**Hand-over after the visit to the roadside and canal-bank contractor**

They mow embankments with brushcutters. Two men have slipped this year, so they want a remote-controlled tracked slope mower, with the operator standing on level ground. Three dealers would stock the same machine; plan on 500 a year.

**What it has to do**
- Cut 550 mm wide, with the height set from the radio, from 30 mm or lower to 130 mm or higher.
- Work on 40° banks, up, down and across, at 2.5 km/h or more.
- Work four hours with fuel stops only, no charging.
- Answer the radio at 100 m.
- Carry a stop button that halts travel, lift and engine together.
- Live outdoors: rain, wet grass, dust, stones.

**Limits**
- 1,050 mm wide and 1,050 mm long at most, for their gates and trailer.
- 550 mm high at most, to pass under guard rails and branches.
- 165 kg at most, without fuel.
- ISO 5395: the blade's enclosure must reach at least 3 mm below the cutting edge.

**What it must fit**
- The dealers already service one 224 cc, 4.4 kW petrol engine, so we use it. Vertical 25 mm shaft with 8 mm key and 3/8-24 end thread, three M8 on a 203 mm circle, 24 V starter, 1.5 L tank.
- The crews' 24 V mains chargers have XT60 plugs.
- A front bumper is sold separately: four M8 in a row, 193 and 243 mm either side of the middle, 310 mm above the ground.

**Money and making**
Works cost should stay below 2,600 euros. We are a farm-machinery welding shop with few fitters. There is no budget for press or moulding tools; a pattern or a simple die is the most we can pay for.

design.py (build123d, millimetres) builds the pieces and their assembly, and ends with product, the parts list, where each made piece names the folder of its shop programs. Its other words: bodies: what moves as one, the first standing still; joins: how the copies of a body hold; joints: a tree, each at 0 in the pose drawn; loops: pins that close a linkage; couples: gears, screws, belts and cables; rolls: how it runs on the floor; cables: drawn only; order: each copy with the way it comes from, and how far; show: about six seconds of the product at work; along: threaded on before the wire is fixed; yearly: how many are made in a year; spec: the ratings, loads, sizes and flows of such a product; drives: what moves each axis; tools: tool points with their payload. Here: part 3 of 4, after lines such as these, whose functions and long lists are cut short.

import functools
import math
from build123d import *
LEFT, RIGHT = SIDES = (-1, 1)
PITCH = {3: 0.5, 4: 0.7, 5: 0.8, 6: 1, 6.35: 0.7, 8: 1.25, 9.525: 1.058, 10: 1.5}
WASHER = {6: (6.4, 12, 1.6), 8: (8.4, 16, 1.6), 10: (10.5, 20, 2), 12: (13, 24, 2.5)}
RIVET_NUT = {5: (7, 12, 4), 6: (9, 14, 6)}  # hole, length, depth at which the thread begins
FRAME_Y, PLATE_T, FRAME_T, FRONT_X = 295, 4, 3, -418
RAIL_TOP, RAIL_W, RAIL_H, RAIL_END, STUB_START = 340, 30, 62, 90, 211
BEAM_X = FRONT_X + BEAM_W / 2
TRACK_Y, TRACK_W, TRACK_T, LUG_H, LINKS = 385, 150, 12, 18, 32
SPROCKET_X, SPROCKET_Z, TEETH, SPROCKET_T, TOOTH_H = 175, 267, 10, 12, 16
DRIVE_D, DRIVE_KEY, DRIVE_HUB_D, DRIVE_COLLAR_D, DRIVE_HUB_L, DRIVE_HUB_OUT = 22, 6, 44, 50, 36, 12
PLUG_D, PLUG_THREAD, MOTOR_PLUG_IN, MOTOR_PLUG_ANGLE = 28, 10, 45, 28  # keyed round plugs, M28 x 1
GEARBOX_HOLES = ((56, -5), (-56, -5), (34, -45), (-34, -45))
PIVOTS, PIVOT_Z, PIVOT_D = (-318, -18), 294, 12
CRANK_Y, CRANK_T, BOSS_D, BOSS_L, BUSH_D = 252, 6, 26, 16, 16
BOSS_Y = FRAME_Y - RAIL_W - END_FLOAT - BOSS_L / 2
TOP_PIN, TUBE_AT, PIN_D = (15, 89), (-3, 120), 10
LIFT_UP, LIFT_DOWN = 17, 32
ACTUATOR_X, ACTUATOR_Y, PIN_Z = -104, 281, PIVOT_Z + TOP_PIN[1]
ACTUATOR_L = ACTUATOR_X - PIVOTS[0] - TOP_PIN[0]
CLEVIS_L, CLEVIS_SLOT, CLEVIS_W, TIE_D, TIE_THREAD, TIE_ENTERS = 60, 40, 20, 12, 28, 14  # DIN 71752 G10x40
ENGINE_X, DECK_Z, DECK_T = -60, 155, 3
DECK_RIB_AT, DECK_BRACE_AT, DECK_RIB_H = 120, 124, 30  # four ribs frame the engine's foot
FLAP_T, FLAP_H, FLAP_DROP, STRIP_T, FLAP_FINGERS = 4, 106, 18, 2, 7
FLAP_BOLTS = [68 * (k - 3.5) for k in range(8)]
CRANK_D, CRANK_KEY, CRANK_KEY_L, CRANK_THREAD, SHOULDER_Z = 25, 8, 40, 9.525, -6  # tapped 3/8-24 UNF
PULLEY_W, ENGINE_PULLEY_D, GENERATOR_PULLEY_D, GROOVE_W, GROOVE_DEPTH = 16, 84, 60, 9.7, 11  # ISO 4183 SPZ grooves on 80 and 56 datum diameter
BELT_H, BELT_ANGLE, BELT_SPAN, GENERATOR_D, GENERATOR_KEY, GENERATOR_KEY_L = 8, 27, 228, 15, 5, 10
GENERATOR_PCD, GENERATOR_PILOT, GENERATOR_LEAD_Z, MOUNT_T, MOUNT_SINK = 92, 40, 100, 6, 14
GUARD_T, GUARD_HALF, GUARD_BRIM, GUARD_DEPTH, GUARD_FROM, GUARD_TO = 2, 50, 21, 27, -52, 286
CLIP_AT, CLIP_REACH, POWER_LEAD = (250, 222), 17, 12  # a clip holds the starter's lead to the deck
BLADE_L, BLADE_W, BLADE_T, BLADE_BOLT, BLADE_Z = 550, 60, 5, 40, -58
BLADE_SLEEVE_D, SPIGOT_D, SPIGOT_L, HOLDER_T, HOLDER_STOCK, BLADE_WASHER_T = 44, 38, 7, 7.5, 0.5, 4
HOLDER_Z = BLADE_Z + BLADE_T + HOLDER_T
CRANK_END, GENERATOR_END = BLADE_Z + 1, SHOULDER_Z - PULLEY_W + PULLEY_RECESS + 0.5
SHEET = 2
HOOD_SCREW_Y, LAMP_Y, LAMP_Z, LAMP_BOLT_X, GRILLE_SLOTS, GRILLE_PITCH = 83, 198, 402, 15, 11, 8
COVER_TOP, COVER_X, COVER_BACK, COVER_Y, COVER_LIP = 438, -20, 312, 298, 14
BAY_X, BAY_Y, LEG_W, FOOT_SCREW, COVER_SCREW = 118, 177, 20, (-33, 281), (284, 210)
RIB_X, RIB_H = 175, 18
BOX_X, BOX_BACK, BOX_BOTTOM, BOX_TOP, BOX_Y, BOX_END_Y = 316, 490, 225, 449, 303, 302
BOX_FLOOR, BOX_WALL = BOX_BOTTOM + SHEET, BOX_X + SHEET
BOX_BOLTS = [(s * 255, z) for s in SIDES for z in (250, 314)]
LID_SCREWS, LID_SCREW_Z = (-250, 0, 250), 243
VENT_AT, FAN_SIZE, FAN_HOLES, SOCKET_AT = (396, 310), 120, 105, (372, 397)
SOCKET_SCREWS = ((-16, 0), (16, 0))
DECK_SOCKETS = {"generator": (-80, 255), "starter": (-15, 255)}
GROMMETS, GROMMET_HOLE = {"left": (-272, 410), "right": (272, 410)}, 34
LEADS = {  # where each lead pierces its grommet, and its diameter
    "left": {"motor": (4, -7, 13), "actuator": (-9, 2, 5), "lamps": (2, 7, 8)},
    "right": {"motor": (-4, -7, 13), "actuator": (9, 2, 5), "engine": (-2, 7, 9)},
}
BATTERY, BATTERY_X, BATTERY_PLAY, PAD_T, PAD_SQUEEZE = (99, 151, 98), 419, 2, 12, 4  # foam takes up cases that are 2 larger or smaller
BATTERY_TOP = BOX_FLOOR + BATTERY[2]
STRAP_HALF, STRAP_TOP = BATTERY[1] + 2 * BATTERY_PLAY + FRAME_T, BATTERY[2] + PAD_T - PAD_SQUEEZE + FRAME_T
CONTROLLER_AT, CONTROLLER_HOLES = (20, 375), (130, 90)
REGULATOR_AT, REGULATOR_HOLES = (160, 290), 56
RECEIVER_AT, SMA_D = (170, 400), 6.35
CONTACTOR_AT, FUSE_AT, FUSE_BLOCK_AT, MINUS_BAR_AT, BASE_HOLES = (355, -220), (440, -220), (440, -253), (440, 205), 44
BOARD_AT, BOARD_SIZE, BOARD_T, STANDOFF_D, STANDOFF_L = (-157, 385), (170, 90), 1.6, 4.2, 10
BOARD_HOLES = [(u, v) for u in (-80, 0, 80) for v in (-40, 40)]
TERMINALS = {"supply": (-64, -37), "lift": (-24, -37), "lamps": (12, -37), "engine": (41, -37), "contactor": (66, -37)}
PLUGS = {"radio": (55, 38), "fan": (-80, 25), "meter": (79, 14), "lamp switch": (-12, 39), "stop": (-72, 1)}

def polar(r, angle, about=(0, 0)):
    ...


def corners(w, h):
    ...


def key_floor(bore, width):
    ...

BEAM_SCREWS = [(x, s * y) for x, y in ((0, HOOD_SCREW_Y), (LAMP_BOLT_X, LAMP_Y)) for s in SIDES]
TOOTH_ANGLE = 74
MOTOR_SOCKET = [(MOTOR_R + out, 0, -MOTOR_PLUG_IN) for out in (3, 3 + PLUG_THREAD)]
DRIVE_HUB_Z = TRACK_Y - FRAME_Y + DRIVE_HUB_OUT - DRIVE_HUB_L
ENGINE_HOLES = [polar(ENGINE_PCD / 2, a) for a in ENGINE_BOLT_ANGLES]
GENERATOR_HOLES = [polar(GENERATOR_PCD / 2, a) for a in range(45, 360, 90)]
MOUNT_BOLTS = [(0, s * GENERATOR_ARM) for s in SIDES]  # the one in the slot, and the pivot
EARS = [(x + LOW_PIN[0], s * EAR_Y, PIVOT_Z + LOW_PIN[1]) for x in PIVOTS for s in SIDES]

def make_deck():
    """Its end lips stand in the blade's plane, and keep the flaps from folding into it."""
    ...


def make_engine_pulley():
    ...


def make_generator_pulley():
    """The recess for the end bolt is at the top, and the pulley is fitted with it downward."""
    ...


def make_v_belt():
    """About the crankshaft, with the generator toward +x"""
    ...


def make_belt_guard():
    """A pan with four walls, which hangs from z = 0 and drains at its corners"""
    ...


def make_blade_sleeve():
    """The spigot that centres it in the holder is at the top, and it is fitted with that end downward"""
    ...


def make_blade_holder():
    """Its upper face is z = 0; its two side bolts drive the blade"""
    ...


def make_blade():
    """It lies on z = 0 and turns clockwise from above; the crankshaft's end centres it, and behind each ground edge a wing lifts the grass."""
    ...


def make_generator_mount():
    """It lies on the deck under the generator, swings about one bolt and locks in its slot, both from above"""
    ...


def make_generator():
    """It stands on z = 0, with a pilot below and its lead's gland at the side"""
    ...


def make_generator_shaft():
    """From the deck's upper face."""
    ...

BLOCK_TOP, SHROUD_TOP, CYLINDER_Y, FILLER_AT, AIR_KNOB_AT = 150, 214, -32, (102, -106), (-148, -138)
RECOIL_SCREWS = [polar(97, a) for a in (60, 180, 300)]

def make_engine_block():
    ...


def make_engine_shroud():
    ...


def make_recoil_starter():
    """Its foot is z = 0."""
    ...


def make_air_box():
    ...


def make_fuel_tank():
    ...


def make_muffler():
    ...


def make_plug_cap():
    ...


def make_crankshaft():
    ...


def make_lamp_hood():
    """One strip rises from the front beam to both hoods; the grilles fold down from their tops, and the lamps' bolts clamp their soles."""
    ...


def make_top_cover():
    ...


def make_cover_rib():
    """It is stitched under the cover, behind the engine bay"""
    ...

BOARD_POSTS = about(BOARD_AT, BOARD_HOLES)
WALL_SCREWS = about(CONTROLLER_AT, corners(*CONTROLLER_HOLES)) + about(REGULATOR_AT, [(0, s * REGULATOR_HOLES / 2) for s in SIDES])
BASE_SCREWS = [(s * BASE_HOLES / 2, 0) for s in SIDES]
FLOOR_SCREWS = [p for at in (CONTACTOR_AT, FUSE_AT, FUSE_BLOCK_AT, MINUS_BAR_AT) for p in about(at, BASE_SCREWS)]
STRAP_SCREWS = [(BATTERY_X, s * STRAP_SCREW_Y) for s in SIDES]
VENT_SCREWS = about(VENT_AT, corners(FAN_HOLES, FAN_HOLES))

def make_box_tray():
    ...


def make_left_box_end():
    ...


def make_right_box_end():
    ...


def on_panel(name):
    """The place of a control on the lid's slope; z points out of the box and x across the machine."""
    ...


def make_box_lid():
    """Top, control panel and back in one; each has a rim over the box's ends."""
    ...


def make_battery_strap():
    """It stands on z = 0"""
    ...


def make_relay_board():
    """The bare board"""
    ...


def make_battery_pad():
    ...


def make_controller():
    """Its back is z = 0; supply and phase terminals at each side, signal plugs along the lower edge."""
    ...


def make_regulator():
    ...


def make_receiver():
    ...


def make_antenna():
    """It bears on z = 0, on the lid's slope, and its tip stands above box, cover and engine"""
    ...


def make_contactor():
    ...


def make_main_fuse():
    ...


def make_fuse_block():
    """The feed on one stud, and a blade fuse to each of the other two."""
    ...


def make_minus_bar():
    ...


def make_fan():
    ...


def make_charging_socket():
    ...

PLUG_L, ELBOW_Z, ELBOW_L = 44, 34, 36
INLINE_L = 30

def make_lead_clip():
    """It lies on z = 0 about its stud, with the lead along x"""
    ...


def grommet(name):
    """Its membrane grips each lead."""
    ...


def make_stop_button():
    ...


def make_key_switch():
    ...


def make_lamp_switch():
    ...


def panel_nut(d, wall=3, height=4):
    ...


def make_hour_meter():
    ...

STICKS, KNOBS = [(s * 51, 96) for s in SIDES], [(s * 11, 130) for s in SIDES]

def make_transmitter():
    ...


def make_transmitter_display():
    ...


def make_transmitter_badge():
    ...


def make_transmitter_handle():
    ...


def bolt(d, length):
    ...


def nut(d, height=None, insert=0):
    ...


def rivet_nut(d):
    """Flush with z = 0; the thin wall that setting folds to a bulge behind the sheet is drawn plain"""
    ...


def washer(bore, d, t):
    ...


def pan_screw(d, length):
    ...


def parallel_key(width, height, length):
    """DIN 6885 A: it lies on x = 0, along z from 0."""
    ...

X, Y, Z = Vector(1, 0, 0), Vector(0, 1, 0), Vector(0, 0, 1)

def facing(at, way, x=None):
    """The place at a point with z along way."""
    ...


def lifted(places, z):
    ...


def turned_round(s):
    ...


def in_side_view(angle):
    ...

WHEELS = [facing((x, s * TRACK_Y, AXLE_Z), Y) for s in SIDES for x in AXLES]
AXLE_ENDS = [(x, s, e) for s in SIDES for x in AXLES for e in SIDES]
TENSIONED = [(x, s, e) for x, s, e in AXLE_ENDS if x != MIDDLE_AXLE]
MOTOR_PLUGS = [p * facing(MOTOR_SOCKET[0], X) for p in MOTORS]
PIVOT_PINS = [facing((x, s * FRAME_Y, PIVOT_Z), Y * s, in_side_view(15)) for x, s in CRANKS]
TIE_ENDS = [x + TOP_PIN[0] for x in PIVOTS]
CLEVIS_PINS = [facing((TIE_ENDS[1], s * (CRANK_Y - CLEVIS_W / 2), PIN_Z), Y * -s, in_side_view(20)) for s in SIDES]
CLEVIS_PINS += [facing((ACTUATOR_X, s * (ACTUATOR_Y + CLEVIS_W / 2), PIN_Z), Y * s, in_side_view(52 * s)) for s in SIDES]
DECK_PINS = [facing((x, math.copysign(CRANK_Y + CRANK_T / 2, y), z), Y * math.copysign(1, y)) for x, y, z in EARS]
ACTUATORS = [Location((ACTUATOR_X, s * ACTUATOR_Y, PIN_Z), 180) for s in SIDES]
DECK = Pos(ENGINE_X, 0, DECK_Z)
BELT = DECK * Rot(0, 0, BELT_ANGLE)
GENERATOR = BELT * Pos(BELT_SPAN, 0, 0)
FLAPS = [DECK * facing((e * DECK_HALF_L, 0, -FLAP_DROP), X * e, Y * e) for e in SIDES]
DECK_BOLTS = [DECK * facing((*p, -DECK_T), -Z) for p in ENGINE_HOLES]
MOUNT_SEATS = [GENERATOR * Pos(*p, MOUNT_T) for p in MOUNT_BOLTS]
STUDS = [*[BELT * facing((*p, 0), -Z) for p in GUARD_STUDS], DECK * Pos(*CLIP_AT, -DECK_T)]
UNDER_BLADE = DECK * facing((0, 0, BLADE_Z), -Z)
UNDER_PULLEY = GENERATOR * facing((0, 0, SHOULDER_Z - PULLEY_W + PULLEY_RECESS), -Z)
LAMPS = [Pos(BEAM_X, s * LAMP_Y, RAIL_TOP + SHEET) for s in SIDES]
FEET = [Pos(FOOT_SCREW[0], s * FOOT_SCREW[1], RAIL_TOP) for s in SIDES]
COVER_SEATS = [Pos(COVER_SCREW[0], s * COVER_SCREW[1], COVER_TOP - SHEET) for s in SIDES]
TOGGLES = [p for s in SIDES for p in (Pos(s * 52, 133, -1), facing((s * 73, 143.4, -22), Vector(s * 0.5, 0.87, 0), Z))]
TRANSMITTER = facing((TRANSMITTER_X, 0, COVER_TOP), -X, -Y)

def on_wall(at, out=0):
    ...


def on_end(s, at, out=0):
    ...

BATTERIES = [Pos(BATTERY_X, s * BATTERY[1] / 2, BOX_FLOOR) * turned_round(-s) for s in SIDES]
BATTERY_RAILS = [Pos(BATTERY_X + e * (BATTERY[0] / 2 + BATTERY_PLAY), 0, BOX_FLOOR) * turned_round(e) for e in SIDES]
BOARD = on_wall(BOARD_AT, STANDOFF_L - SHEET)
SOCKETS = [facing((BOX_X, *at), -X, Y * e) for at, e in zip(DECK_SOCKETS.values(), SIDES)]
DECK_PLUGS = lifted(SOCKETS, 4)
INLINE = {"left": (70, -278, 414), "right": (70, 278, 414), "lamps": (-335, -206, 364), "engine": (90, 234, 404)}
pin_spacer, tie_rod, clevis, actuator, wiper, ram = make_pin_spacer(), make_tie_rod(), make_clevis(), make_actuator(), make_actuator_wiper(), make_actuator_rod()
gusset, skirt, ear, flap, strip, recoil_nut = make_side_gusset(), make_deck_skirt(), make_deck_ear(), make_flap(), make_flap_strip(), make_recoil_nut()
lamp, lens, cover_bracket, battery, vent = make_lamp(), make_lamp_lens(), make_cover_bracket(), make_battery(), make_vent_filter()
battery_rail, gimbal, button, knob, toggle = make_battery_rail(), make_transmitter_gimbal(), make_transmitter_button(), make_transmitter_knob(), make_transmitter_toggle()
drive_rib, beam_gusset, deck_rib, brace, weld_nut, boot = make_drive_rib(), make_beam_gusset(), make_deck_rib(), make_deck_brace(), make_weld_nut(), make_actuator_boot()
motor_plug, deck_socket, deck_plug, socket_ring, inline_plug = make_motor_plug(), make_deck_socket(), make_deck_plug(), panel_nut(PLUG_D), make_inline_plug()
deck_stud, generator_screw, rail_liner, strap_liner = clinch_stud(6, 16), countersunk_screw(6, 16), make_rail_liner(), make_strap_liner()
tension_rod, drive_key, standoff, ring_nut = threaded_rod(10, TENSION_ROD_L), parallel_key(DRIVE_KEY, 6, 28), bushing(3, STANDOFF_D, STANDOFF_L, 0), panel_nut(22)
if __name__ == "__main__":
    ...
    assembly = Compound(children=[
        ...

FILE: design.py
        *[p * facing((134, 0, 0), X) * wiper for p in ACTUATORS],  # Actuator wiper
        *[p * Pos(22, 0, 53) * boot for p in ACTUATORS],  # Actuator boot
        *[p * Pos(ACTUATOR_L, 0, 0) * ram for p in ACTUATORS],  # Actuator rod
        DECK * make_deck(),  # Deck-1
        *[DECK * turned_round(s) * skirt for s in SIDES],  # Deck skirt
        *[Pos(*p) * ear for p in EARS],  # Deck ear
        *[DECK * Pos(e * DECK_RIB_AT, 0, 0) * deck_rib for e in SIDES],  # Deck rib
        *[DECK * Pos(0, s * DECK_BRACE_AT, 0) * brace for s in SIDES],  # Deck brace
        *[GENERATOR * facing((*p, -DECK_T), -Z) * weld_nut for p in MOUNT_BOLTS],  # Weld nut
        *[p * deck_stud for p in STUDS],  # Deck stud
        *[p * flap for p in FLAPS],  # Flap
        *[p * strip for p in lifted(FLAPS, FLAP_T)],  # Flap strip
        *[p * Pos(x, 0, FLAP_T + STRIP_T) * bolt(6, 16) for p in FLAPS for x in FLAP_BOLTS],  # Flap bolt
        *[p * facing((x, 0, -DECK_T), -Z) * nut(6, insert=1.8) for p in FLAPS for x in FLAP_BOLTS],  # Flap nut
        DECK * make_engine_block(),  # Engine block-1
        DECK * make_engine_shroud(),  # Engine shroud-1
        DECK * Pos(0, 0, SHROUD_TOP) * make_recoil_starter(),  # Recoil starter-1
        *[DECK * Pos(*p, SHROUD_TOP + 5) * recoil_nut for p in RECOIL_SCREWS],  # Recoil nut
        DECK * make_air_box(),  # Air box-1
        DECK * make_fuel_tank(),  # Fuel tank-1
        DECK * make_muffler(),  # Muffler-1
        DECK * make_plug_cap(),  # Plug cap-1
        DECK * make_crankshaft(),  # Crankshaft-1
        GENERATOR * make_generator_mount(),  # Generator mount-1
        *[GENERATOR * facing((*p, (MOUNT_SINK - 2.24 * 6) / 2), -Z) * generator_screw for p in GENERATOR_HOLES],  # Generator screw
        *[p * washer(8.4, 24, 2) for p in MOUNT_SEATS],  # Mount washer
        *[p * bolt(8, 20) for p in lifted(MOUNT_SEATS, 2)],  # Mount bolt
        GENERATOR * Pos(0, 0, MOUNT_T) * make_generator(),  # Generator-1
        GENERATOR * make_generator_shaft(),  # Generator shaft-1
        *[p * washer(*WASHER[8]) for p in DECK_BOLTS],  # Deck washer
        *[p * bolt(8, 16) for p in lifted(DECK_BOLTS, WASHER[8][2])],  # Deck bolt
        DECK * Pos(key_floor(CRANK_D, CRANK_KEY), 0, CRANK_END + 8) * parallel_key(CRANK_KEY, 7, CRANK_KEY_L),  # Crankshaft key-1
        GENERATOR * Pos(key_floor(GENERATOR_D, GENERATOR_KEY), 0, GENERATOR_END + 1) * parallel_key(GENERATOR_KEY, 5, GENERATOR_KEY_L),  # Generator key-1
        DECK * Pos(0, 0, SHOULDER_Z - PULLEY_W) * make_engine_pulley(),  # Engine pulley-1
        GENERATOR * facing((0, 0, SHOULDER_Z), -Z) * make_generator_pulley(),  # Generator pulley-1
        UNDER_PULLEY * washer(6.4, 22, 2),  # Pulley washer-1
        UNDER_PULLEY * Pos(0, 0, 2) * bolt(6, 12),  # Pulley bolt-1
        BELT * Pos(0, 0, SHOULDER_Z - PULLEY_W / 2) * make_v_belt(),  # V-belt-1
        BELT * Pos(0, 0, -DECK_T) * make_belt_guard(),  # Belt guard-1
        *[p * nut(6, insert=1.8) for p in lifted(STUDS[:4], DECK_T + GUARD_T)],  # Guard nut
        DECK * Pos(*CLIP_AT, 0) * make_lead_clip(),  # Lead clip-1
        DECK * Pos(*CLIP_AT, 2) * nut(6, insert=1.8),  # Clip nut-1

        DECK * facing((0, 0, SHOULDER_Z - PULLEY_W), -Z) * make_blade_sleeve(),  # Blade sleeve-1
        DECK * Pos(0, 0, HOLDER_Z) * make_blade_holder(),  # Blade holder-1
        DECK * Pos(0, 0, BLADE_Z) * make_blade(),  # Blade-1
        UNDER_BLADE * washer(10, 45, BLADE_WASHER_T),  # Blade washer-1
        UNDER_BLADE * Pos(0, 0, BLADE_WASHER_T) * bolt(CRANK_THREAD, 31.75),  # Blade bolt-1
        *[UNDER_BLADE * Pos(s * BLADE_BOLT, 0, 0) * bolt(8, 12) for s in SIDES],  # Blade side bolt
        *[p * rivet_nut(6) for p in [Pos(BEAM_X + x, y, RAIL_TOP) for x, y in BEAM_SCREWS] + FEET + COVER_SEATS],  # Rivet nut
        make_lamp_hood(),  # Lamp hood-1
        *[Pos(BEAM_X, s * HOOD_SCREW_Y, RAIL_TOP + SHEET) * bolt(6, 16) for s in SIDES],  # Hood bolt
        *[p * lamp for p in LAMPS],  # Lamp
        *[p * facing((-17, 0, LAMP_Z - RAIL_TOP - SHEET), -X) * lens for p in LAMPS],  # Lamp lens
        *[p * Pos(LAMP_BOLT_X, 0, 2) * bolt(6, 16) for p in LAMPS],  # Lamp bolt
        make_top_cover(),  # Top cover-1
        Pos(RIB_X, 0, COVER_TOP - SHEET) * make_cover_rib(),  # Cover rib-1
        *[p * bolt(6, 16) for p in lifted(FEET, SHEET)],  # Foot bolt
        *[p * pan_screw(6, 16) for p in lifted(COVER_SEATS, SHEET)],  # Cover screw
        *[Pos(BOX_X, s * COVER_SCREW[1], COVER_TOP - SHEET) * cover_bracket for s in SIDES],  # Cover bracket
        make_box_tray(),  # Box tray-1
        Pos(0, -BOX_END_Y + SHEET / 2, 0) * make_left_box_end(),  # Left box end-1
        Pos(0, BOX_END_Y - SHEET / 2, 0) * make_right_box_end(),  # Right box end-1
        make_box_lid(),  # Box lid-1
        *[facing((BOX_BACK, y, LID_SCREW_Z), X) * pan_screw(5, 12) for y in LID_SCREWS],  # Lid screw
        *[facing((BOX_BACK - SHEET, y, LID_SCREW_Z), X) * rivet_nut(5) for y in LID_SCREWS],  # Lid nut
        *[facing((BOX_X - PLATE_T, *p), -X) * bolt(8, 16) for p in BOX_BOLTS],  # Box bolt
        *[on_wall(p) * nut(8, insert=2.4) for p in BOX_BOLTS],  # Box nut
        on_wall(GROMMETS["left"], -SHEET) * grommet("left"),  # Left grommet-1
        on_wall(GROMMETS["right"], -SHEET) * grommet("right"),  # Right grommet-1
        *[p * deck_socket for p in SOCKETS],  # Deck socket
        *[on_wall(at) * socket_ring for at in DECK_SOCKETS.values()],  # Deck socket nut
        *[p * deck_plug for p in DECK_PLUGS],  # Deck plug
        *[Pos(*at) * inline_plug for at in INLINE.values()],  # Inline plug
        *[on_end(s, VENT_AT) * vent for s in SIDES],  # Vent filter
        *[on_end(LEFT, p, 2.5) * pan_screw(4, 35) for p in VENT_SCREWS],  # Fan screw
        *[on_end(RIGHT, p, 2.5) * pan_screw(4, 12) for p in VENT_SCREWS],  # Vent screw
        *[on_end(s, p, -SHEET - fan) * Rot(180, 0, 0) * nut(4, insert=1.8) for s, fan in ((LEFT, 25), (RIGHT, 0)) for p in VENT_SCREWS],  # Vent nut
        on_end(LEFT, VENT_AT, -SHEET - 25) * make_fan(),  # Fan-1
        on_end(LEFT, SOCKET_AT) * make_charging_socket(),  # Charging socket-1
        *[on_end(LEFT, SOCKET_AT, 3) * Pos(*p, 0) * pan_screw(3, 10) for p in SOCKET_SCREWS],  # Socket screw
        *[on_end(LEFT, SOCKET_AT, -SHEET) * facing((*p, 0), -Z) * nut(3, insert=1.6) for p in SOCKET_SCREWS],  # Socket nut
        *[p * battery_rail for p in BATTERY_RAILS],  # Battery rail
        *[p * rail_liner for p in BATTERY_RAILS],  # Rail liner
        *[p * battery for p in BATTERIES],  # Battery
        Pos(BATTERY_X, 0, BATTERY_TOP - PAD_SQUEEZE) * make_battery_pad(),  # Battery pad-1
        *[Pos(BATTERY_X, s * (STRAP_HALF - FRAME_T), BOX_FLOOR) * turned_round(s) * strap_liner for s in SIDES],  # Strap liner
        Pos(BATTERY_X, 0, BOX_FLOOR) * make_battery_strap(),  # Battery strap-1
        *[facing((*p, BOX_BOTTOM), -Z) * bolt(6, 16) for p in STRAP_SCREWS],  # Strap bolt
        *[Pos(*p, BOX_FLOOR + FRAME_T) * nut(6, insert=1.8) for p in STRAP_SCREWS],  # Strap nut
        on_wall(CONTROLLER_AT) * make_controller(),  # Motor controller-1
        on_wall(REGULATOR_AT) * make_regulator(),  # Regulator-1
        on_wall(RECEIVER_AT) * make_receiver(),  # Receiver-1
        on_panel("antenna").location * make_antenna(),  # Antenna-1
        on_panel("antenna").offset(-SHEET - 3).location * panel_nut(SMA_D, 1.5, 3),  # Antenna nut-1
        Pos(*CONTACTOR_AT, BOX_FLOOR) * make_contactor(),  # Contactor-1
        Pos(*FUSE_AT, BOX_FLOOR) * make_main_fuse(),  # Main fuse-1
        Pos(*FUSE_BLOCK_AT, BOX_FLOOR) * make_fuse_block(),  # Fuse block-1
        Pos(*MINUS_BAR_AT, BOX_FLOOR) * make_minus_bar(),  # Minus bar-1
        *[facing((BOX_X, *p), -X) * pan_screw(4, 8) for p in WALL_SCREWS],  # Wall screw
        *[facing((*p, BOX_BOTTOM), -Z) * pan_screw(4, 8) for p in FLOOR_SCREWS],  # Floor screw
        *[on_wall(p, -SHEET) * standoff for p in BOARD_POSTS],  # Standoff
        BOARD * make_relay_board(),  # Relay board-1
        *[BOARD * Pos(*p, BOARD_T) * pan_screw(3, 6) for p in BOARD_HOLES],  # Board screw
        on_panel("stop").location * make_stop_button(),  # Stop button-1
        on_panel("key").location * make_key_switch(),  # Key switch-1
        on_panel("lamps").location * make_lamp_switch(),  # Lamp switch-1
        on_panel("meter").location * make_hour_meter(),  # Hour meter-1
        *[on_panel(name).offset(-SHEET - 4).location * ring_nut for name in ("stop", "key")],  # Panel nut
        on_panel("lamps").offset(-SHEET - 4).location * panel_nut(12),  # Switch nut-1
        TRANSMITTER * make_transmitter(),  # Transmitter-1
        *[TRANSMITTER * Pos(*p, 0) * gimbal for p in STICKS],  # Transmitter gimbal
        TRANSMITTER * Pos(0, 32, 2) * make_transmitter_display(),  # Transmitter display-1
        TRANSMITTER * Pos(0, 101, 0) * make_transmitter_badge(),  # Transmitter badge-1
        *[TRANSMITTER * Pos(s * 40, y, 1.5) * button for s in SIDES for y in (20, 32, 44)],  # Transmitter button
        *[TRANSMITTER * Pos(*p, 0) * knob for p in KNOBS],  # Transmitter knob
        *[TRANSMITTER * p * toggle for p in TOGGLES],  # Transmitter toggle
        TRANSMITTER * Pos(0, 134, -46) * make_transmitter_handle(),  # Transmitter handle-1
    ])

# ---------------------------------------------------------------- the product

BLUE, BLACK, ZINC, BRIGHT = "#1446b4 paint", "#1c1c1e paint", "zinc steel", "aluminium"
STEEL, STRONG_STEEL = "mild steel S235", "structural steel S355"
FOLDING_GRADE = "S355MC to EN 10149-2"
HAND = {LEFT: "left", RIGHT: "right"}
WHEEL_NAMES = [f"{HAND[s]} {name}" for s in SIDES for name in ("front idler", "roller", "rear idler")]


def copies(name, *numbers):
    return [f"{name}-{n}" for n in numbers]


def first(name, count):
    return copies(name, *range(1, count + 1))


def made(name, finish, material=STEEL, **more):
    return {name: {"folder": name.lower().replace(" ", "_"), "material": material, "finish": finish, **more}}


def bought(name, what, finish, material, grams, **more):
    return {name: {"bought": what, "finish": finish, "material": material, "grams": grams, **more}}


def standard(what, *names, **more):
    return {name: {"bought": what, **more} for name in names}


def locked(what, *names, **more):
    return standard(f"{what} with locking patch", *names, **more)


def tapped(d, points, z0, z1, **more):
    return [{"male": False, "d": d, "pitch": PITCH.get(d, 1), "from": [*p, z0], "to": [*p, z1], **more} for p in points]


ENGINE = "Loncin 224 cc engine: four-stroke petrol motor 4.4 kW, vertical shaft, 24 V electric start, 1.5 L tank"
GEARMOTOR = "brushless geared motor 24 V 500 W, 36:1, with Hall sensors and spring brake"
ACTUATOR = "linear actuator 24 V 1000 N, 70 mm stroke, self-locking, with limit switches"
GENERATOR_NAME = "three-phase permanent-magnet generator 28 V 1500 W, 3200 to 4500 rpm"
RADIO = "radio transmitter 2.4 GHz, 7 channels"
BEARING = "sealed ball bearing 6004-2RS, 20 x 42 x 12"
LAMP = "LED work lamp 24 V 12 W, 72 mm"
CENTRE = [(0, 0)]

pieces = {
    **made("Left side plate", BLUE, STRONG_STEEL), **made("Right side plate", BLUE, STRONG_STEEL), **made("Front beam", BLUE),
    **made("Left rail angle", BLUE), **made("Right rail angle", BLUE), **made("Actuator lug", BLUE), **made("Side gusset", BLUE), **made("Drive rib", BLUE),
    **made("Track beam", BLUE, STRONG_STEEL), **made("Beam cheek", BLUE), **made("Beam gusset", BLUE), **made("Tension lug", BLUE), **made("Tension bracket", "blackened steel"),
    **made("Wheel", ZINC, "ductile iron"), **made("Axle", ZINC, "steel C45"), **made("Axle spacer", ZINC), **made("Sprocket", BLACK, STRONG_STEEL), **made("Sprocket hub", BLACK, STRONG_STEEL),
    **made("Cross tube", BLACK), **made("Tube cap", BLACK), **made("Lever plate", BLACK), **made("Outer lever plate", BLACK), **made("Lever sleeve", BLACK), **made("Rear crank", BLACK),
    **made("Crank boss", BLACK), **made("Pin spacer", ZINC), **made("Tie rod", "blackened steel"),
    **made("Deck", BLACK), **made("Deck skirt", BLACK), **made("Deck ear", BLACK), **made("Deck rib", BLACK), **made("Deck brace", BLACK), **made("Flap", "black rubber", "rubber EPDM"), **made("Flap strip", BLUE),
    **made("Engine pulley", ZINC, "steel C45"), **made("Generator pulley", ZINC, "steel C45"), **made("Belt guard", BLACK), **made("Generator mount", BLACK),
    **made("Blade sleeve", BLACK), **made("Blade holder", BLACK), **made("Blade", BLACK, "alloy steel 42CrMo4"),
    **made("Lamp hood", BLUE), **made("Top cover", BLUE), **made("Cover rib", BLUE), **made("Cover bracket", BLUE), **made("Box tray", BLUE), **made("Left box end", BLUE),
    **made("Right box end", BLUE), **made("Box lid", BLUE), **made("Battery rail", BLUE), **made("Battery strap", ZINC), **made("Relay board", "green", "FR4"),
    **bought("Track", "rubber track 150 x 60 x 32, steel cords and core bars", "#38383a rubber", "rubber NR", 9500),
    **bought("Gearbox", GEARMOTOR, BRIGHT, "aluminium A380", 2300, threads=tapped(8, GEARBOX_HOLES, 0, 18)),
    **bought("Drive motor", GEARMOTOR, BLACK, STEEL, 2800, threads=[{"male": True, "d": PLUG_D, "pitch": 1, "from": list(MOTOR_SOCKET[0]), "to": list(MOTOR_SOCKET[1])}]),
    **bought("Motor end cap", GEARMOTOR, BRIGHT, "aluminium A380", 550),
    **bought("Drive shaft", GEARMOTOR, "steel", "alloy steel 42CrMo4", 350, threads=tapped(8, CENTRE, DRIVE_HUB_Z + DRIVE_HUB_L - 1, DRIVE_HUB_Z + DRIVE_HUB_L - 23)),
    **bought("Actuator", ACTUATOR, BRIGHT, "aluminium 6063-T6", 800), **bought("Actuator wiper", ACTUATOR, "black plastic", "PA6", 10),
    **bought("Actuator rod", ACTUATOR, "chrome", "stainless steel 304", 150), **bought("Actuator boot", ACTUATOR, "black plastic", "PVC", 2),
    **bought("Engine block", ENGINE, BRIGHT, "aluminium A380", 12150, threads=tapped(8, ENGINE_HOLES, 0, 16)),
    **bought("Engine shroud", ENGINE, "#202022 plastic", "PP", 700), **bought("Recoil starter", ENGINE, "#202022 plastic", "PA6-GF30", 560),
    **bought("Recoil nut", ENGINE, ZINC, STEEL, 5), **bought("Air box", ENGINE, "#202022 plastic", "PP", 350), **bought("Fuel tank", ENGINE, "#202022 plastic", "HDPE", 450),
    **bought("Muffler", ENGINE, "blackened steel", STEEL, 900), **bought("Plug cap", ENGINE, "dark grey plastic", "bakelite", 30),
    **bought("Crankshaft", ENGINE, "steel", "alloy steel 42CrMo4", 720, threads=tapped(CRANK_THREAD, CENTRE, CRANK_END, CRANK_END + 30)),
    **bought("Generator", GENERATOR_NAME, BLACK, "aluminium A380", 5200, threads=tapped(6, GENERATOR_HOLES, 0, 14)),
    **bought("Generator shaft", GENERATOR_NAME, "steel", "steel C45", 135, threads=tapped(6, CENTRE, GENERATOR_END, GENERATOR_END + 15)),
    **bought("V-belt", "cogged V-belt XPZ 670", "black rubber", "rubber CR", 45),
    **bought("Lamp", LAMP, BLACK, "aluminium A380", 150), **bought("Lamp lens", LAMP, "chrome", "PC", 15),
    **bought("Battery", "sealed lead-acid traction battery 6-DZF-12, 12 V 12 Ah, M5 terminals", "black plastic", "ABS", 4200),
    **bought("Battery pad", "self-adhesive foam tape 30 x 12", "black foam", "foam", 14),
    **bought("Strap liner", "self-adhesive foam tape 30 x 6", "black foam", "foam", 1), **bought("Rail liner", "self-adhesive foam tape 15 x 3", "black foam", "foam", 1),
    **bought("Motor controller", "dual-channel brushless motor controller 24 V 2 x 60 A, with brake outputs", BLACK, "aluminium 6063-T6", 550, threads=tapped(4, corners(*CONTROLLER_HOLES), 0, 6)),
    **bought("Regulator", "rectifier and float charge regulator 27.3 V 60 A", BRIGHT, "aluminium A380", 250, threads=tapped(4, [(0, s * REGULATOR_HOLES / 2) for s in SIDES], 0, 10)),
    **bought("Receiver", "radio receiver 2.4 GHz 5 V, 7 channels, on its adhesive pad", "black plastic", "ABS", 15),
    **bought("Antenna", "stub antenna 2.4 GHz on an SMA bulkhead, with coaxial lead", "black plastic", "TPE", 8, threads=tapped(SMA_D, CENTRE, 0, -7, male=True)),
    **bought("Antenna nut", "SMA nut 1/4-36", "brass", "brass C360", 1, threads=tapped(SMA_D, CENTRE, 0, 3)),
    **bought("Contactor", "DC contactor 24 V 150 A", "black plastic", "PA6-GF30 V0", 300, threads=tapped(4, BASE_SCREWS, 0, 8.5)),
    **bought("Main fuse", "bolt-down slow fuse 100 A 32 V in its holder", "black plastic", "PA6-GF30 V0", 70, threads=tapped(4, BASE_SCREWS, 0, 8.5)),
    **bought("Fuse block", "two-way blade fuse block 32 V, with fuses of 20 and 10 A", "black plastic", "PA6-GF30 V0", 45, threads=tapped(4, BASE_SCREWS, 0, 8.5)),
    **bought("Minus bar", "insulated busbar 150 A, four M6 studs", "black plastic", "PA6-GF30 V0", 70, threads=tapped(4, BASE_SCREWS, 0, 8.5)),
    **bought("Fan", "fan 120 x 25, 24 V 3 W", "black plastic", "PBT-GF30", 150),
    **bought("Vent filter", "mesh filter for a 120 mm fan", BRIGHT, "aluminium 5052-H32", 35),
    **bought("Charging socket", "XT60 panel socket 30 A with dust cap", "black plastic", "PA6", 12),
    **{f"{name.title()} grommet": {"bought": f"membrane grommet for a 34 mm hole, pierced for the {name} leads", "finish": "black rubber", "material": "rubber EPDM", "grams": 6} for name in GROMMETS},
    **bought("Motor plug", "keyed round plug M28, IP67, 3 poles of 60 A and 7 for signals", "black plastic", "PA6-GF30 V0", 55, threads=tapped(PLUG_D, CENTRE, 0, PLUG_THREAD)),
    **bought("Deck plug", "keyed round elbow plug M28, IP67, 3 poles of 60 A, coded for its socket", "black plastic", "PA6-GF30 V0", 60, threads=tapped(PLUG_D, CENTRE, 0, PLUG_THREAD)),
    **bought("Deck socket", "keyed round panel socket M28, IP67, 3 poles of 60 A", "black plastic", "PA6-GF30 V0", 35,
             threads=tapped(PLUG_D, CENTRE, 0, -10, male=True) + tapped(PLUG_D, CENTRE, 4, 4 + PLUG_THREAD, male=True)),
    **bought("Deck socket nut", "panel nut M28 x 1", "black plastic", "PA6-GF30 V0", 3, threads=tapped(PLUG_D, CENTRE, 0, 4)),
    **bought("Inline plug", "keyed in-line plug and socket with latch, 4 poles of 15 A", "white plastic", "PA6", 8),
    **bought("Lead clip", "rubber-lined cable clamp 12 mm, DIN 3016", ZINC, STEEL, 9),
    **bought("Weld nut", "weld nut DIN 929 M8", BLACK, STEEL, 5, threads=tapped(8, CENTRE, -0.8, 5.7)),
    **bought("Blade bolt", "hexagon bolt 3/8-24 UNF x 1 1/4, grade 8, with locking patch", ZINC, "bolt steel 23MnB4", 24, threads=tapped(CRANK_THREAD, CENTRE, 0, -31.75, male=True)),
    **bought("Blade washer", "hardened blade washer 10 x 45 x 4", ZINC, "steel C45", 47), **bought("Mount washer", "large washer ISO 7093 8.4 x 24 x 2", ZINC, STEEL, 6),
    **bought("Rivet nut", "rivet nut M6, small countersunk head", ZINC, STEEL, 3, threads=tapped(6, CENTRE, -RIVET_NUT[6][2], -RIVET_NUT[6][1])),
    **bought("Lid nut", "rivet nut M5, small countersunk head", ZINC, STEEL, 2, threads=tapped(5, CENTRE, -RIVET_NUT[5][2], -RIVET_NUT[5][1])),
    **bought("Stop button", "emergency stop button 22 mm, 24 V 10 A, twist to release", "#c81e1e plastic", "PA6", 60, threads=tapped(22, CENTRE, 0, -14, male=True)),
    **bought("Key switch", "key switch 22 mm, 24 V 20 A", "chrome", "zinc", 70, threads=tapped(22, CENTRE, 0, -14, male=True)),
    **bought("Lamp switch", "toggle switch 12 mm, 24 V 10 A, with boot", "black plastic", "PA6", 25, threads=tapped(12, CENTRE, 0, -10, male=True)),
    **bought("Hour meter", "hour and volt meter 24 V, snap-in", "black plastic", "ABS", 35),
    **bought("Panel nut", "panel nut M22 x 1", ZINC, STEEL, 6, threads=tapped(22, CENTRE, 0, 4)),
    **bought("Switch nut", "panel nut M12 x 1", ZINC, STEEL, 3, threads=tapped(12, CENTRE, 0, 4)),
    **bought("Transmitter", RADIO, "#e8e8e8 plastic", "ABS", 450), **bought("Transmitter gimbal", RADIO, "black plastic", "ABS", 25),
    **bought("Transmitter display", RADIO, "#70786e plastic", "acrylic", 10), **bought("Transmitter badge", RADIO, "#4a5560 plastic", "ABS", 2),
    **bought("Transmitter button", RADIO, "#6aaee0 plastic", "ABS", 1), **bought("Transmitter knob", RADIO, "black plastic", "ABS", 2),
    **bought("Transmitter toggle", RADIO, "chrome", "brass C360", 3), **bought("Transmitter handle", RADIO, "chrome", STEEL, 15),
    **bought("Pivot bush", "sintered bronze bush 12 x 16 x 16", "bronze", "sintered bronze", 10),
    **bought("Pivot pin", "clevis pin 12 x 60, drilled for an R-clip", ZINC, "steel C45", 62),
    **bought("Lever bolt", "hexagon bolt DIN 931 M10 x 85, 8.8", "blackened steel", "bolt steel 23MnB4", 63, threads=tapped(10, CENTRE, -85, -59, male=True)),
    **bought("Clevis pin", "clevis pin 10 x 28, drilled for an R-clip", ZINC, "steel C45", 25), **bought("Deck pin", "clevis pin 10 x 22, drilled for an R-clip", ZINC, "steel C45", 21),
    **bought("Pivot clip", "R-clip 2 mm for a 12 mm pin", ZINC, "spring steel", 3, flexible=True),
    **bought("Pin clip", "R-clip 2 mm for a 10 mm pin", ZINC, "spring steel", 3, flexible=True),
    **bought("Clevis", "clevis DIN 71752 G10 x 40", "#b8a060 zinc steel", "free-cutting steel 11SMnPb30", 105,
             threads=[{"male": False, "d": 10, "pitch": 1.5, "from": [CLEVIS_L, 0, 0], "to": [CLEVIS_SLOT, 0, 0]}]),
    **bought("Drive key", "parallel key DIN 6885 A 6 x 6 x 28", "steel", "steel C45", 8), **bought("Crankshaft key", "parallel key DIN 6885 A 8 x 7 x 40", "steel", "steel C45", 17),
    **bought("Generator key", "parallel key DIN 6885 A 5 x 5 x 10", "steel", "steel C45", 2),
    **bought("Axle washer", "wide washer 10.5 x 25 x 2", ZINC, STEEL, 6), **bought("Tension washer", "wide washer 10.5 x 25 x 2", ZINC, STEEL, 6),
    **bought("Sprocket washer", "large washer 8.4 x 30 x 3", ZINC, STEEL, 15), **bought("Pulley washer", "large washer DIN 440 6.4 x 22 x 2", ZINC, STEEL, 5),
    **bought("Bearing inner ring", BEARING, "steel", "bearing steel 100Cr6", 22), **bought("Bearing outer ring", BEARING, "steel", "bearing steel 100Cr6", 47),
    **standard("ROD M10x120", "Tension rod", finish="blackened steel"),
    **standard("ISO4017 M10x25", "Beam bolt"), **standard("ISO4017 M8x16", "Box bolt"), **standard("ISO4017 M6x16", "Flap bolt", "Strap bolt"), **standard("STUD M6x16", "Deck stud"),
    **standard("ISO7045 M4x35", "Fan screw"), **standard("ISO7045 M4x12", "Vent screw"), **standard("ISO7045 M3x10", "Socket screw"),
    **locked("ISO4017 M10x25", "Axle bolt", finish="blackened steel"), **locked("ISO4017 M8x20", "Sprocket bolt", "Mount bolt"), **locked("ISO10642 M6x16", "Generator screw"),
    **locked("ISO4017 M8x16", "Gearbox bolt", "Deck bolt"), **locked("ISO4017 M8x12", "Blade side bolt"), **locked("ISO4017 M6x12", "Pulley bolt"),
    **locked("ISO4017 M6x16", "Hood bolt", "Lamp bolt", "Foot bolt"), **locked("ISO7045 M6x16", "Cover screw"), **locked("ISO7045 M5x12", "Lid screw"),
    **locked("ISO7045 M4x8", "Wall screw", "Floor screw"), **locked("ISO7045 M3x6", "Board screw"),
    **standard("ISO7040 M10", "Beam nut", "Lever nut"), **standard("ISO7040 M8", "Box nut"), **standard("ISO7040 M6", "Flap nut", "Guard nut", "Clip nut", "Strap nut"),
    **standard("ISO10511 M4", "Vent nut"), **standard("ISO10511 M3", "Socket nut"),
    **standard("ISO4032 M10", "Tension nut", finish="blackened steel"), **standard("ISO4035 M10", "Clevis nut", finish="blackened steel"),
    **standard("ISO7089 M10", "Lever washer", "Pin washer"), **standard("ISO7089 M12", "Pivot washer"),
    **standard("ISO7089 M8", "Deck washer"), **standard("STANDOFF M3x10", "Standoff"),
}

ENGINE_FIXED = ["Engine block-1", "Engine shroud-1", "Recoil starter-1", *first("Recoil nut", 3), "Air box-1", "Fuel tank-1", "Muffler-1", "Plug cap-1"]
RADIO_PARTS = ["Transmitter-1", *first("Transmitter gimbal", 2), "Transmitter display-1", "Transmitter badge-1", *first("Transmitter button", 6),
               *first("Transmitter knob", 2), *first("Transmitter toggle", 4), "Transmitter handle-1"]
GROMMET_COPIES = [f"{name.title()} grommet-1" for name in GROMMETS]

bodies = {
    "frame": ["Left side plate-1"],
    "lever": ["Cross tube-1", *[c for name in ("Lever plate", "Outer lever plate", "Lever sleeve", "Tube cap", "Crank boss", "Pivot bush", "Lever bolt", "Lever nut") for c in first(name, 2)],
              *first("Lever washer", 4), *first("Pin spacer", 4)],
    "deck": ["Deck-1", *first("Deck skirt", 2), *first("Deck ear", 4), *first("Deck rib", 2), *first("Deck brace", 2), *first("Weld nut", 2), *first("Deck stud", 5), *ENGINE_FIXED,
             "Generator-1", "Generator mount-1", *first("Generator screw", 4), *first("Mount washer", 2), *first("Mount bolt", 2), "Lead clip-1", "Clip nut-1",
             *first("Flap", 2), *first("Flap strip", 2), *first("Flap bolt", 16), *first("Flap nut", 16),
             *first("Deck washer", 3), *first("Deck bolt", 3), "V-belt-1", "Belt guard-1", *first("Guard nut", 4), *first("Deck pin", 4),
             *copies("Pin washer", 5, 6, 7, 8), *copies("Pin clip", 5, 6, 7, 8)],
    "blade": ["Crankshaft-1", "Crankshaft key-1", "Engine pulley-1", "Blade sleeve-1", "Blade holder-1", "Blade-1", "Blade washer-1", "Blade bolt-1", *first("Blade side bolt", 2)],
    "generator rotor": ["Generator shaft-1", "Generator key-1", "Generator pulley-1", "Pulley washer-1", "Pulley bolt-1"],
}
# The transmitter is only set down on the cover; at work it is in the operator's hands
joins = [["Transmitter-1", "Top cover-1", "rests"], ["Receiver-1", "Box tray-1", "glue"], ["Hour meter-1", "Box lid-1", "snap"], ["Blade sleeve-1", "Blade holder-1", "weld"], ["Cover rib-1", "Top cover-1", "weld"],
         ["Battery pad-1", "Battery strap-1", "glue"], ["Left box end-1", "Box tray-1", "weld"], ["Right box end-1", "Box tray-1", "weld"]]  # all welds are MIG fillets
joins += [[c, "Box tray-1", "press"] for c in first("Standoff", 6)] + [[c, "Box tray-1", "snap"] for c in GROMMET_COPIES] + [[c, "Box tray-1", "weld"] for c in first("Cover bracket", 2) + first("Battery rail", 2)]
joins += [[c, "Deck-1", "weld"] for c in first("Deck skirt", 2) + first("Deck ear", 4) + first("Deck rib", 2) + first("Deck brace", 2) + first("Weld nut", 2)]
joins += [[brace, rib, "weld"] for brace in first("Deck brace", 2) for rib in first("Deck rib", 2)] + [[c, "Deck-1", "press"] for c in first("Deck stud", 5)]
joins += [[f"{a}-{n}", f"{b}-{n}", "glue"] for a, b in (("Lamp lens", "Lamp"), ("Rail liner", "Battery rail")) for n in (1, 2)] + [[c, "Battery strap-1", "glue"] for c in first("Strap liner", 2)]
joins += [[f"Pivot bush-{n}", f"Crank boss-{n}", "press"] for n in range(1, 5)] + [[f"Pivot clip-{n}", f"Pivot pin-{n}", "clamp"] for n in range(1, 5)]
joins += [[clip, pin, "clamp"] for clip, pin in zip(first("Pin clip", 8), first("Clevis pin", 4) + first("Deck pin", 4))]
joins += [[c, sheet, "crimp"] for c, sheet in zip(first("Rivet nut", 8), ["Front beam-1"] * 4 + ["Left side plate-1", "Right side plate-1"] + first("Cover bracket", 2))]
joins += [[c, "Box tray-1", "crimp"] for c in first("Lid nut", 3)]
joins += [[f"Tension rod-{n}", f"Tension bracket-{n}", "weld"] for n in range(1, 9)]
joins += [[f"Tension lug-{n + 1}", f"{'Track beam' if e == s else 'Beam cheek'}-{SIDES.index(s) + 1}", "weld"] for n, (x, s, e) in enumerate(TENSIONED)]

AXIS_Y = [0, 1, 0]
joints = [
    {"name": "lift", "type": "hinge", "on": "frame", "moves": "lever", "at": [PIVOTS[0], 0, PIVOT_Z], "axis": [0, -1, 0], "range": [-LIFT_DOWN, LIFT_UP]},
    {"name": "deck", "type": "hinge", "on": "lever", "moves": "deck", "at": [EARS[0][0], 0, EARS[0][2]], "axis": AXIS_Y, "range": [-LIFT_DOWN, LIFT_UP]},
    {"name": "blade", "type": "hinge", "on": "deck", "moves": "blade", "at": [ENGINE_X, 0, DECK_Z], "axis": [0, 0, -1]},
    {"name": "generator", "type": "hinge", "on": "deck", "moves": "generator rotor", "at": list(GENERATOR.position), "axis": [0, 0, -1]},
]
loops, couples = [], [{"follows": "generator", "drive": "blade", "between": ["Generator pulley-1", "Engine pulley-1"], "belt": "V-belt-1"}]
drives = [{"joint": "blade", "by": ["Engine block-1", "Crankshaft-1"], "rated": 12, "peak": 14, "speed": 2800 * 6}]


def actuator_reach(lift):
    pin = polar(TOP_PIN[1], lift + 90, polar(TOP_PIN[0], lift, (PIVOTS[0], PIVOT_Z)))
    return math.dist(pin, (ACTUATOR_X, PIN_Z)) - ACTUATOR_L


for n, s in enumerate(SIDES, 1):
    hand, plate, angle = HAND[s], f"{HAND[s].title()} side plate-1", f"{HAND[s].title()} rail angle-1"
    bodies |= {
        f"{hand} sprocket": [f"{name}-{n}" for name in ("Drive shaft", "Drive key", "Sprocket hub", "Sprocket", "Sprocket washer", "Sprocket bolt")],
        f"{hand} rear crank": [f"Rear crank-{n}", f"Crank boss-{n + 2}", f"Pivot bush-{n + 2}", f"Clevis pin-{n}", f"Pin washer-{n}", f"Pin clip-{n}"],
        f"{hand} tie rod": [f"Tie rod-{n}", *copies("Clevis", 2 * n - 1, 2 * n), *copies("Clevis nut", 2 * n - 1, 2 * n)],
        f"{hand} actuator case": [f"Actuator-{n}", f"Actuator wiper-{n}", f"Actuator boot-{n}"], f"{hand} actuator rod": [f"Actuator rod-{n}"],
    }
    joins += [[a, b, "weld"] for a, b in (
        (plate, "Front beam-1"), (plate, angle), (angle, "Front beam-1"), (plate, f"Side gusset-{n}"), (plate, f"Actuator lug-{2 * n - 1}"), (plate, f"Actuator lug-{2 * n}"),
        (plate, f"Drive rib-{2 * n - 1}"), (plate, f"Drive rib-{2 * n}"), (f"Beam cheek-{n}", f"Track beam-{n}"), *[(f"Beam gusset-{3 * n - k}", f"Track beam-{n}") for k in range(3)],
        (f"Sprocket-{n}", f"Sprocket hub-{n}"), (f"Lever plate-{n}", "Cross tube-1"), (f"Outer lever plate-{n}", "Cross tube-1"), (f"Lever sleeve-{n}", f"Lever plate-{n}"),
        (f"Crank boss-{n}", f"Lever plate-{n}"), (f"Crank boss-{n + 2}", f"Rear crank-{n}"), (f"Tube cap-{n}", "Cross tube-1"))]
    joints += [
        {"name": f"{hand} drive", "type": "hinge", "on": "frame", "moves": f"{hand} sprocket", "at": [SPROCKET_X, s * TRACK_Y, SPROCKET_Z], "axis": [0, -1, 0]},
        {"name": f"{hand} rear crank", "type": "hinge", "on": "frame", "moves": f"{hand} rear crank", "at": [PIVOTS[1], s * BOSS_Y, PIVOT_Z], "axis": [0, -1, 0], "range": [-LIFT_DOWN, LIFT_UP]},
        {"name": f"{hand} tie rod", "type": "hinge", "on": "lever", "moves": f"{hand} tie rod", "at": [TIE_ENDS[0], s * CRANK_Y, PIN_Z], "axis": AXIS_Y, "range": [-LIFT_DOWN, LIFT_UP]},
        {"name": f"{hand} actuator pivot", "type": "hinge", "on": "frame", "moves": f"{hand} actuator case", "at": [ACTUATOR_X, s * ACTUATOR_Y, PIN_Z], "axis": AXIS_Y, "range": [-9, 1]},
        {"name": f"{hand} actuator", "type": "slide", "on": f"{hand} actuator case", "moves": f"{hand} actuator rod", "at": [ACTUATOR_X - 134, s * ACTUATOR_Y, PIN_Z], "axis": [-1, 0, 0],
         "range": [actuator_reach(-LIFT_DOWN), actuator_reach(LIFT_UP)]},
    ]
    loops += [
        {"between": [f"{hand} actuator rod", "lever"], "at": [TIE_ENDS[0], s * ACTUATOR_Y, PIN_Z], "axis": AXIS_Y},
        {"between": [f"{hand} tie rod", f"{hand} rear crank"], "at": [TIE_ENDS[1], s * CRANK_Y, PIN_Z], "axis": AXIS_Y},
        {"between": ["deck", f"{hand} rear crank"], "at": list(EARS[n + 1]), "axis": AXIS_Y},
    ]
    drives += [
        {"joint": f"{hand} drive", "by": [f"Gearbox-{n}", f"Drive shaft-{n}"], "rated": 54, "peak": 110, "speed": 500, "brake": True},
        {"joint": f"{hand} actuator", "by": [f"Actuator-{n}", f"Actuator rod-{n}"], "rated": 1000, "peak": 1200, "speed": 8, "brake": True},  # its screw locks itself
    ]
joints.sort(key=lambda joint: joint["type"] != "slide")  # the actuators lead the linkage
for n, (name, place) in enumerate(zip(WHEEL_NAMES, WHEELS), 1):
    track_number, rings = (n + 2) // 3, (2 * n - 1, 2 * n)
    bodies[name] = [f"Wheel-{n}", *copies("Bearing outer ring", *rings)]
    joins += [[c, f"Wheel-{n}", "press"] for c in copies("Bearing outer ring", *rings)]
    joints.append({"name": name, "type": "hinge", "on": "frame", "moves": name, "at": list(place.position), "axis": [0, -1, 0]})
    couples.append({"follows": name, "drive": f"{name.split()[0]} drive", "between": [f"Wheel-{n}", f"Sprocket-{track_number}"], "belt": f"Track-{track_number}"})


def put(names, way=None, travel=40, **more):
    names = [names] if isinstance(names, str) else names
    return {"put": names, **({"from": list(way), "travel": travel} if way else {}), **more}


def group(name, *steps):
    return {"group": name, "steps": list(steps)}


def pinned(pin, washer_copy, clip, place, travel, tip=10):
    """A pin goes in from its head's side, its washer from the other, and its clip from across the pin."""
    plane = Plane(place)
    return [put(pin, plane.z_dir, travel), put(washer_copy, -plane.z_dir, tip), put(clip, plane.x_dir, 20)]


def track_frame(n, s):
    """A track beam with its wheels and tensioners."""
    def ends(e):
        return [k + 1 for k, end in enumerate(AXLE_ENDS) if end[1:] == (s, e)], [k + 1 for k, end in enumerate(TENSIONED) if end[1:] == (s, e)]
    steps = [put(f"Track beam-{n}"), put(f"Beam cheek-{n}", -Z, 80), put(copies("Beam gusset", *range(3 * n - 2, 3 * n + 1)), Z, 60),
             *[put(copies("Tension lug", *ends(e)[1]), Y * e, 20) for e in SIDES]]
    for w in range(3 * n - 2, 3 * n + 1):
        rings = [copies("Bearing inner ring", k) + copies("Bearing outer ring", k) for k in (2 * w - 1, 2 * w)]
        steps += [group(f"wheel {w}", put(f"Wheel-{w}"), put(rings[0], -Y, 20), put(f"Axle-{w}", Y, 90), put(rings[1], Y, 40),
                        put(f"Axle spacer-{2 * w - 1}", -Y, 25), put(f"Axle spacer-{2 * w}", Y, 25)), put(f"@wheel {w}", -Z, 120)]
    for k, (x, side_, e) in enumerate(TENSIONED, 1):
        if side_ == s:
            inward = X * -math.copysign(1, x)
            steps += [group(f"tensioner {k}", put(f"Tension bracket-{k}"), put(f"Tension rod-{k}", inward, 10), put(f"Tension nut-{2 * k - 1}", inward, 70), put(f"Tension washer-{2 * k - 1}", inward, 70)),
                      put(f"@tensioner {k}", -inward, 70), put(f"Tension washer-{2 * k}", inward, 50), put(f"Tension nut-{2 * k}", inward, 50)]
    for e in SIDES:
        steps += [put(copies("Axle washer", *ends(e)[0]), Y * e, 10), put(copies("Axle bolt", *ends(e)[0]), Y * e, 28)]
    return [group(f"{HAND[s]} track frame", *steps), put(f"@{HAND[s]} track frame", Y * s, 60),
            put(copies("Beam bolt", *range(4 * n - 3, 4 * n + 1)), Y * s, 28), put(copies("Beam nut", *range(4 * n - 3, 4 * n + 1)), Y * -s, 25)]

def track_drive(n, s):
    out = Y * s
    return [put([f"{name}-{n}" for name in ("Gearbox", "Drive motor", "Motor end cap", "Drive shaft")], out, 120), put(copies("Gearbox bolt", *range(4 * n - 3, 4 * n + 1)), -out, 25),
            put(f"Drive key-{n}", in_side_view(TOOTH_ANGLE), 10), group(f"sprocket {n}", put(f"Sprocket hub-{n}"), put(f"Sprocket-{n}", out, 25)), put(f"@sprocket {n}", out, 45),
            put(f"Sprocket washer-{n}", out, 10), put(f"Sprocket bolt-{n}", out, 25)]


def linkage(n, s):
    a, b = 2 * n - 1, 2 * n
    return [group(f"tie rod {n}", put(f"Tie rod-{n}"), put(f"Clevis nut-{a}", -X, 25), put(f"Clevis nut-{b}", X, 25), put(f"Clevis-{a}", -X, 20), put(f"Clevis-{b}", X, 20)),
            put(f"@tie rod {n}", path=[[13, 0, 0], [0, 0, 80]]), *pinned(f"Clevis pin-{n}", f"Pin washer-{n}", f"Pin clip-{n}", CLEVIS_PINS[n - 1], 32),
            put([f"Actuator-{n}", f"Actuator wiper-{n}", f"Actuator boot-{n}", f"Actuator rod-{n}"], path=[[14, 0, 0], [0, 0, 100]], turn={"at": [TIE_ENDS[0], 0, PIN_Z], "axis": [0, -1, 0], "angle": 10}),
            put(copies("Pin spacer", a, b), X + Z * 0.4, 15),
            put(f"Lever washer-{a}", Y * s, 10), put(f"Lever bolt-{n}", Y * s, 90), *[put(c, path=[[0, -s * 22, 0], [36, 0, 0], [0, 0, 120]]) for c in (f"Lever washer-{b}", f"Lever nut-{n}")],
            *pinned(f"Clevis pin-{n + 2}", f"Pin washer-{n + 2}", f"Pin clip-{n + 2}", CLEVIS_PINS[n + 1], 32)]


PANEL_OUT = on_panel("stop").z_dir
order = [
    put("Front beam-1"), put("Left side plate-1", -Y), put("Right side plate-1", Y), put(["Left rail angle-1", "Right rail angle-1"], -Z, 70), put(first("Actuator lug", 4), Z),
    put("Side gusset-1", -Y), put("Side gusset-2", Y), put(first("Drive rib", 2), Y), put(copies("Drive rib", 3, 4), -Y), put(first("Rivet nut", 6), Z, 20),
    put("Lamp hood-1", Z, 120), put(first("Hood bolt", 2), Z, 20), *[put([f"Lamp-{n}", f"Lamp lens-{n}"], X, 60) for n in (1, 2)], put(first("Lamp bolt", 2), Z, 17),
    group("box", put("Box tray-1"), put(first("Standoff", 6), -X, 15), put("Left box end-1", -Y, 20), put("Right box end-1", Y, 20), put(first("Cover bracket", 2), -X), put(first("Battery rail", 2), Z),
          put(copies("Rivet nut", 7, 8), Z, 20), put(first("Lid nut", 3), X, 15), put(GROMMET_COPIES, -X, 10), put("Fan-1", Y, 10), put("Vent filter-1", -Y, 10), put("Vent filter-2", Y, 10),
          put(first("Fan screw", 4), -Y, 40), put(first("Vent screw", 4), Y, 15), put(first("Vent nut", 4), Y, 15), put(copies("Vent nut", 5, 6, 7, 8), -Y, 15),
          put("Charging socket-1", -Y, 20), put(first("Socket screw", 2), -Y, 12), put(first("Socket nut", 2), Y, 10), put(first("Deck socket", 2), -X, 20), put(first("Deck socket nut", 2), X, 16),
          put(["Motor controller-1", "Regulator-1", "Receiver-1"], X, 30), put(first("Wall screw", 6), -X, 12),
          put(["Contactor-1", "Main fuse-1", "Fuse block-1", "Minus bar-1"], Z, 30), put(first("Floor screw", 8), -Z, 12), put("Relay board-1", X, 20), put(first("Board screw", 6), X, 10)),
    put("@box", X, 60), put(first("Box bolt", 4), -X, 20), put(first("Box nut", 4), path=[[11, 0, 0], [0, 0, 220]]),
    *[step for n, s in enumerate(SIDES, 1) for step in track_frame(n, s) + track_drive(n, s)],
    group("lever", put("Cross tube-1"), *[step for n, s in enumerate(SIDES, 1) for step in (
        group(f"lever arm {n}", put(f"Lever plate-{n}"), put(f"Crank boss-{n}", Y * s, 25)), put(f"@lever arm {n}", Y * s, 70), put(f"Lever sleeve-{n}", Y * s, 60),
        put(f"Outer lever plate-{n}", Y * s, 15), put(f"Tube cap-{n}", Y * s, 10))], put(first("Pivot bush", 2), Y, 20)),
    put("@lever", Z, 160),
    *[step for n in (1, 2) for step in (group(f"crank {n}", put(f"Rear crank-{n}"), put(f"Crank boss-{n + 2}", Y, 25), put(f"Pivot bush-{n + 2}", Y, 20)), put(f"@crank {n}", Y * -SIDES[n - 1], 80))],
    *[step for n, place in enumerate(PIVOT_PINS, 1) for step in pinned(f"Pivot pin-{n}", f"Pivot washer-{n}", f"Pivot clip-{n}", place, 62, 14)],
    group("deck", put("Deck-1"), put(first("Deck skirt", 2), -Z, 80), put(first("Deck ear", 4), Z), put(first("Deck brace", 2), Z), put(first("Deck rib", 2), Z), put(first("Weld nut", 2), -Z, 10),
          put(first("Deck stud", 4), Z, 20), put("Deck stud-5", -Z, 20), put("Lead clip-1", Z, 20), put("Clip nut-1", Z, 20),
          *[step for n, e in enumerate(SIDES, 1) for step in (put(f"Flap-{n}", X * e), put(f"Flap strip-{n}", X * e), put(copies("Flap bolt", *range(8 * n - 7, 8 * n + 1)), X * e, 20),
                                                             put(copies("Flap nut", *range(8 * n - 7, 8 * n + 1)), X * -e, 12))],
          group("generator", put(["Generator-1", "Generator shaft-1"]), put("Generator mount-1", -Z, 30), put(first("Generator screw", 4), -Z, 20)),
          put("@generator", Z, 40), put(first("Mount washer", 2), Z, 10), put(first("Mount bolt", 2), Z, 25),
          put([*ENGINE_FIXED, "Crankshaft-1"], Z, 90), put(first("Deck washer", 3), -Z, 10), put(first("Deck bolt", 3), -Z, 25), put("Crankshaft key-1", X, 10), put("Generator key-1", Plane(BELT).x_dir, 10),
          put(["Engine pulley-1", "Generator pulley-1"], -Z, 60), put("Pulley washer-1", -Z, 10), put("Pulley bolt-1", -Z, 20), put("V-belt-1", -Z, 60),  # with the generator swung in
          put("Belt guard-1", -Z, 70), put(first("Guard nut", 4), -Z, 15),
          group("blade adapter", put("Blade holder-1"), put("Blade sleeve-1", Z, 20)), put("@blade adapter", -Z, 45),
          put("Blade-1", -Z), put(first("Blade side bolt", 2), -Z, 20), put("Blade washer-1", -Z, 10), put("Blade bolt-1", -Z, 35)),
    put("@deck", -Z, 440),
    *[step for n, place in reversed(list(enumerate(DECK_PINS, 1))) for step in pinned(f"Deck pin-{n}", f"Pin washer-{n + 4}", f"Pin clip-{n + 4}", place, 24)],
    *[step for n, s in enumerate(SIDES, 1) for step in linkage(n, s)],
    # The tracks cover the rear pivot pins, so they follow them. They go on slack, and the idlers are then drawn out
    *[put(f"Track-{n}", Y * s, 180) for n, s in enumerate(SIDES, 1)],
    put(first("Motor plug", 2), in_side_view(MOTOR_PLUG_ANGLE), 15), put(first("Deck plug", 2), -X, 15), put(copies("Inline plug", 1, 2, 4), Z, 20), put("Inline plug-3", X, 50),
    put("Rail liner-1", X, 10), put("Rail liner-2", -X, 10), put("Battery-1", Z, 230), put("Battery-2", Z, 230), group("strap", put("Battery strap-1"), put("Battery pad-1", -Z, 100), put("Strap liner-1", Y, 10), put("Strap liner-2", -Y, 10)),
    put("@strap", Z, 230), put(first("Strap bolt", 2), -Z, 20), put(first("Strap nut", 2), Z, 20),
    group("lid", put("Box lid-1"), put(["Stop button-1", "Key switch-1", "Lamp switch-1", "Hour meter-1", "Antenna-1"], PANEL_OUT, 50), put([*first("Panel nut", 2), "Switch nut-1", "Antenna nut-1"], -PANEL_OUT, 42)),
    put("@lid", Z, 230), put(first("Lid screw", 3), X, 15),
    group("cover", put("Top cover-1"), put("Cover rib-1", -Z)), put("@cover", Z, 110), put(first("Foot bolt", 2), Z, 20), put(first("Cover screw", 2), Z, 20), put(RADIO_PARTS, Z),
]


def cable(d, finish, *points):
    """A cable through the points, which lie on the frame unless a body's name comes first."""
    owners = [p[0] if isinstance(p[0], str) else "frame" for p in points]
    spots = [Vector(*p[-3:]) for p in points]
    runs = [(b - a).normalized() for a, b in zip(spots, spots[1:])]
    ways = [runs[0], *[(a + b).normalized() for a, b in zip(runs, runs[1:])], runs[-1]]
    return {"d": d, "finish": finish, "through": [[owner, list(p), list(way)] for owner, p, way in zip(owners, spots, ways)]}


def terminal(name, shift=0, drop=8):
    """The first two points of a lead from the mouth of a terminal on the relay board."""
    u, v = TERMINALS[name]
    return [tuple((BOARD * Pos(u + shift, v - 5 - down, BOARD_T + 5)).position) for down in (0, drop)]


def behind(name, depth, shift=0):
    """The first two points of a lead from the back of a panel control."""
    return [tuple(on_panel(name).from_local_coords((shift, 0, -depth - out))) for out in (0, 8)]


def plug(name):
    """The first two points of a lead from a plug on the relay board."""
    return [tuple((BOARD * Pos(*PLUGS[name], BOARD_T + out)).position) for out in (7, 14)]


def stud(base, u, height=26):
    """The first two points of a lead from the top of a stud on the box's floor."""
    return [(base[0] + u, base[1], BOX_FLOOR + height + up) for up in (0, 12)]


def through_wall(name, lead):
    (y, z), (u, v, _) = GROMMETS[name], LEADS[name][lead]
    return [(BOX_X + x, y + u, z + v) for x in (8, -6)]


def at_inline(name, end):
    """The first two points of a lead from the rear (1) or front (-1) end of an in-line plug."""
    x, y, z = INLINE[name]
    return [(x + end * (INLINE_L / 2 + out), y, z) for out in (0, 10)]


def from_gland(place, start, way):
    """The first two points of a lead from a round plug."""
    return [tuple((place * Pos(Vector(start) + way * out)).position) for out in (0, 5)]


def on_deck(*points):
    return [("deck", *p) for p in points]


def controller_terminal(s, z):
    """The first two points of a lead from the supply's or the phases' terminal of one channel."""
    return [(BOX_WALL + 24 + out, CONTROLLER_AT[0] + s * 67, z) for out in (0, 5)]


def controller_plug(k):
    """The first two points of a lead from one of the controller's three signal plugs."""
    return [(BOX_WALL + 12, CONTROLLER_AT[0] + 38 * k, CONTROLLER_AT[1] - 55 - down) for down in (0, 4)]


def motor_leads(s):
    """The lead from the motor's plug, and its signal cores, which leave the sheath at the phase terminal."""
    y, gland = CONTROLLER_AT[0] + s * 67, from_gland(MOTOR_PLUGS[SIDES.index(s)], (0, 0, PLUG_L), Z)
    return [cable(LEADS[HAND[s]]["motor"][2], DARK, *controller_terminal(s, 366), (378, y + s * 12, 367), (395, y + s * 50, 372), (390, s * 214, 396), (368, s * 254, 402),
                  *through_wall(HAND[s], "motor"), (277, s * 260, 397), *gland[::-1]),
            cable(4, DARK, *controller_terminal(s, 350), (360, y - s * 2, 339), (360, y - s * 10, 316), (349, y - s * 22, 302), (334, y - s * 28, 305), *controller_plug(s)[::-1])]
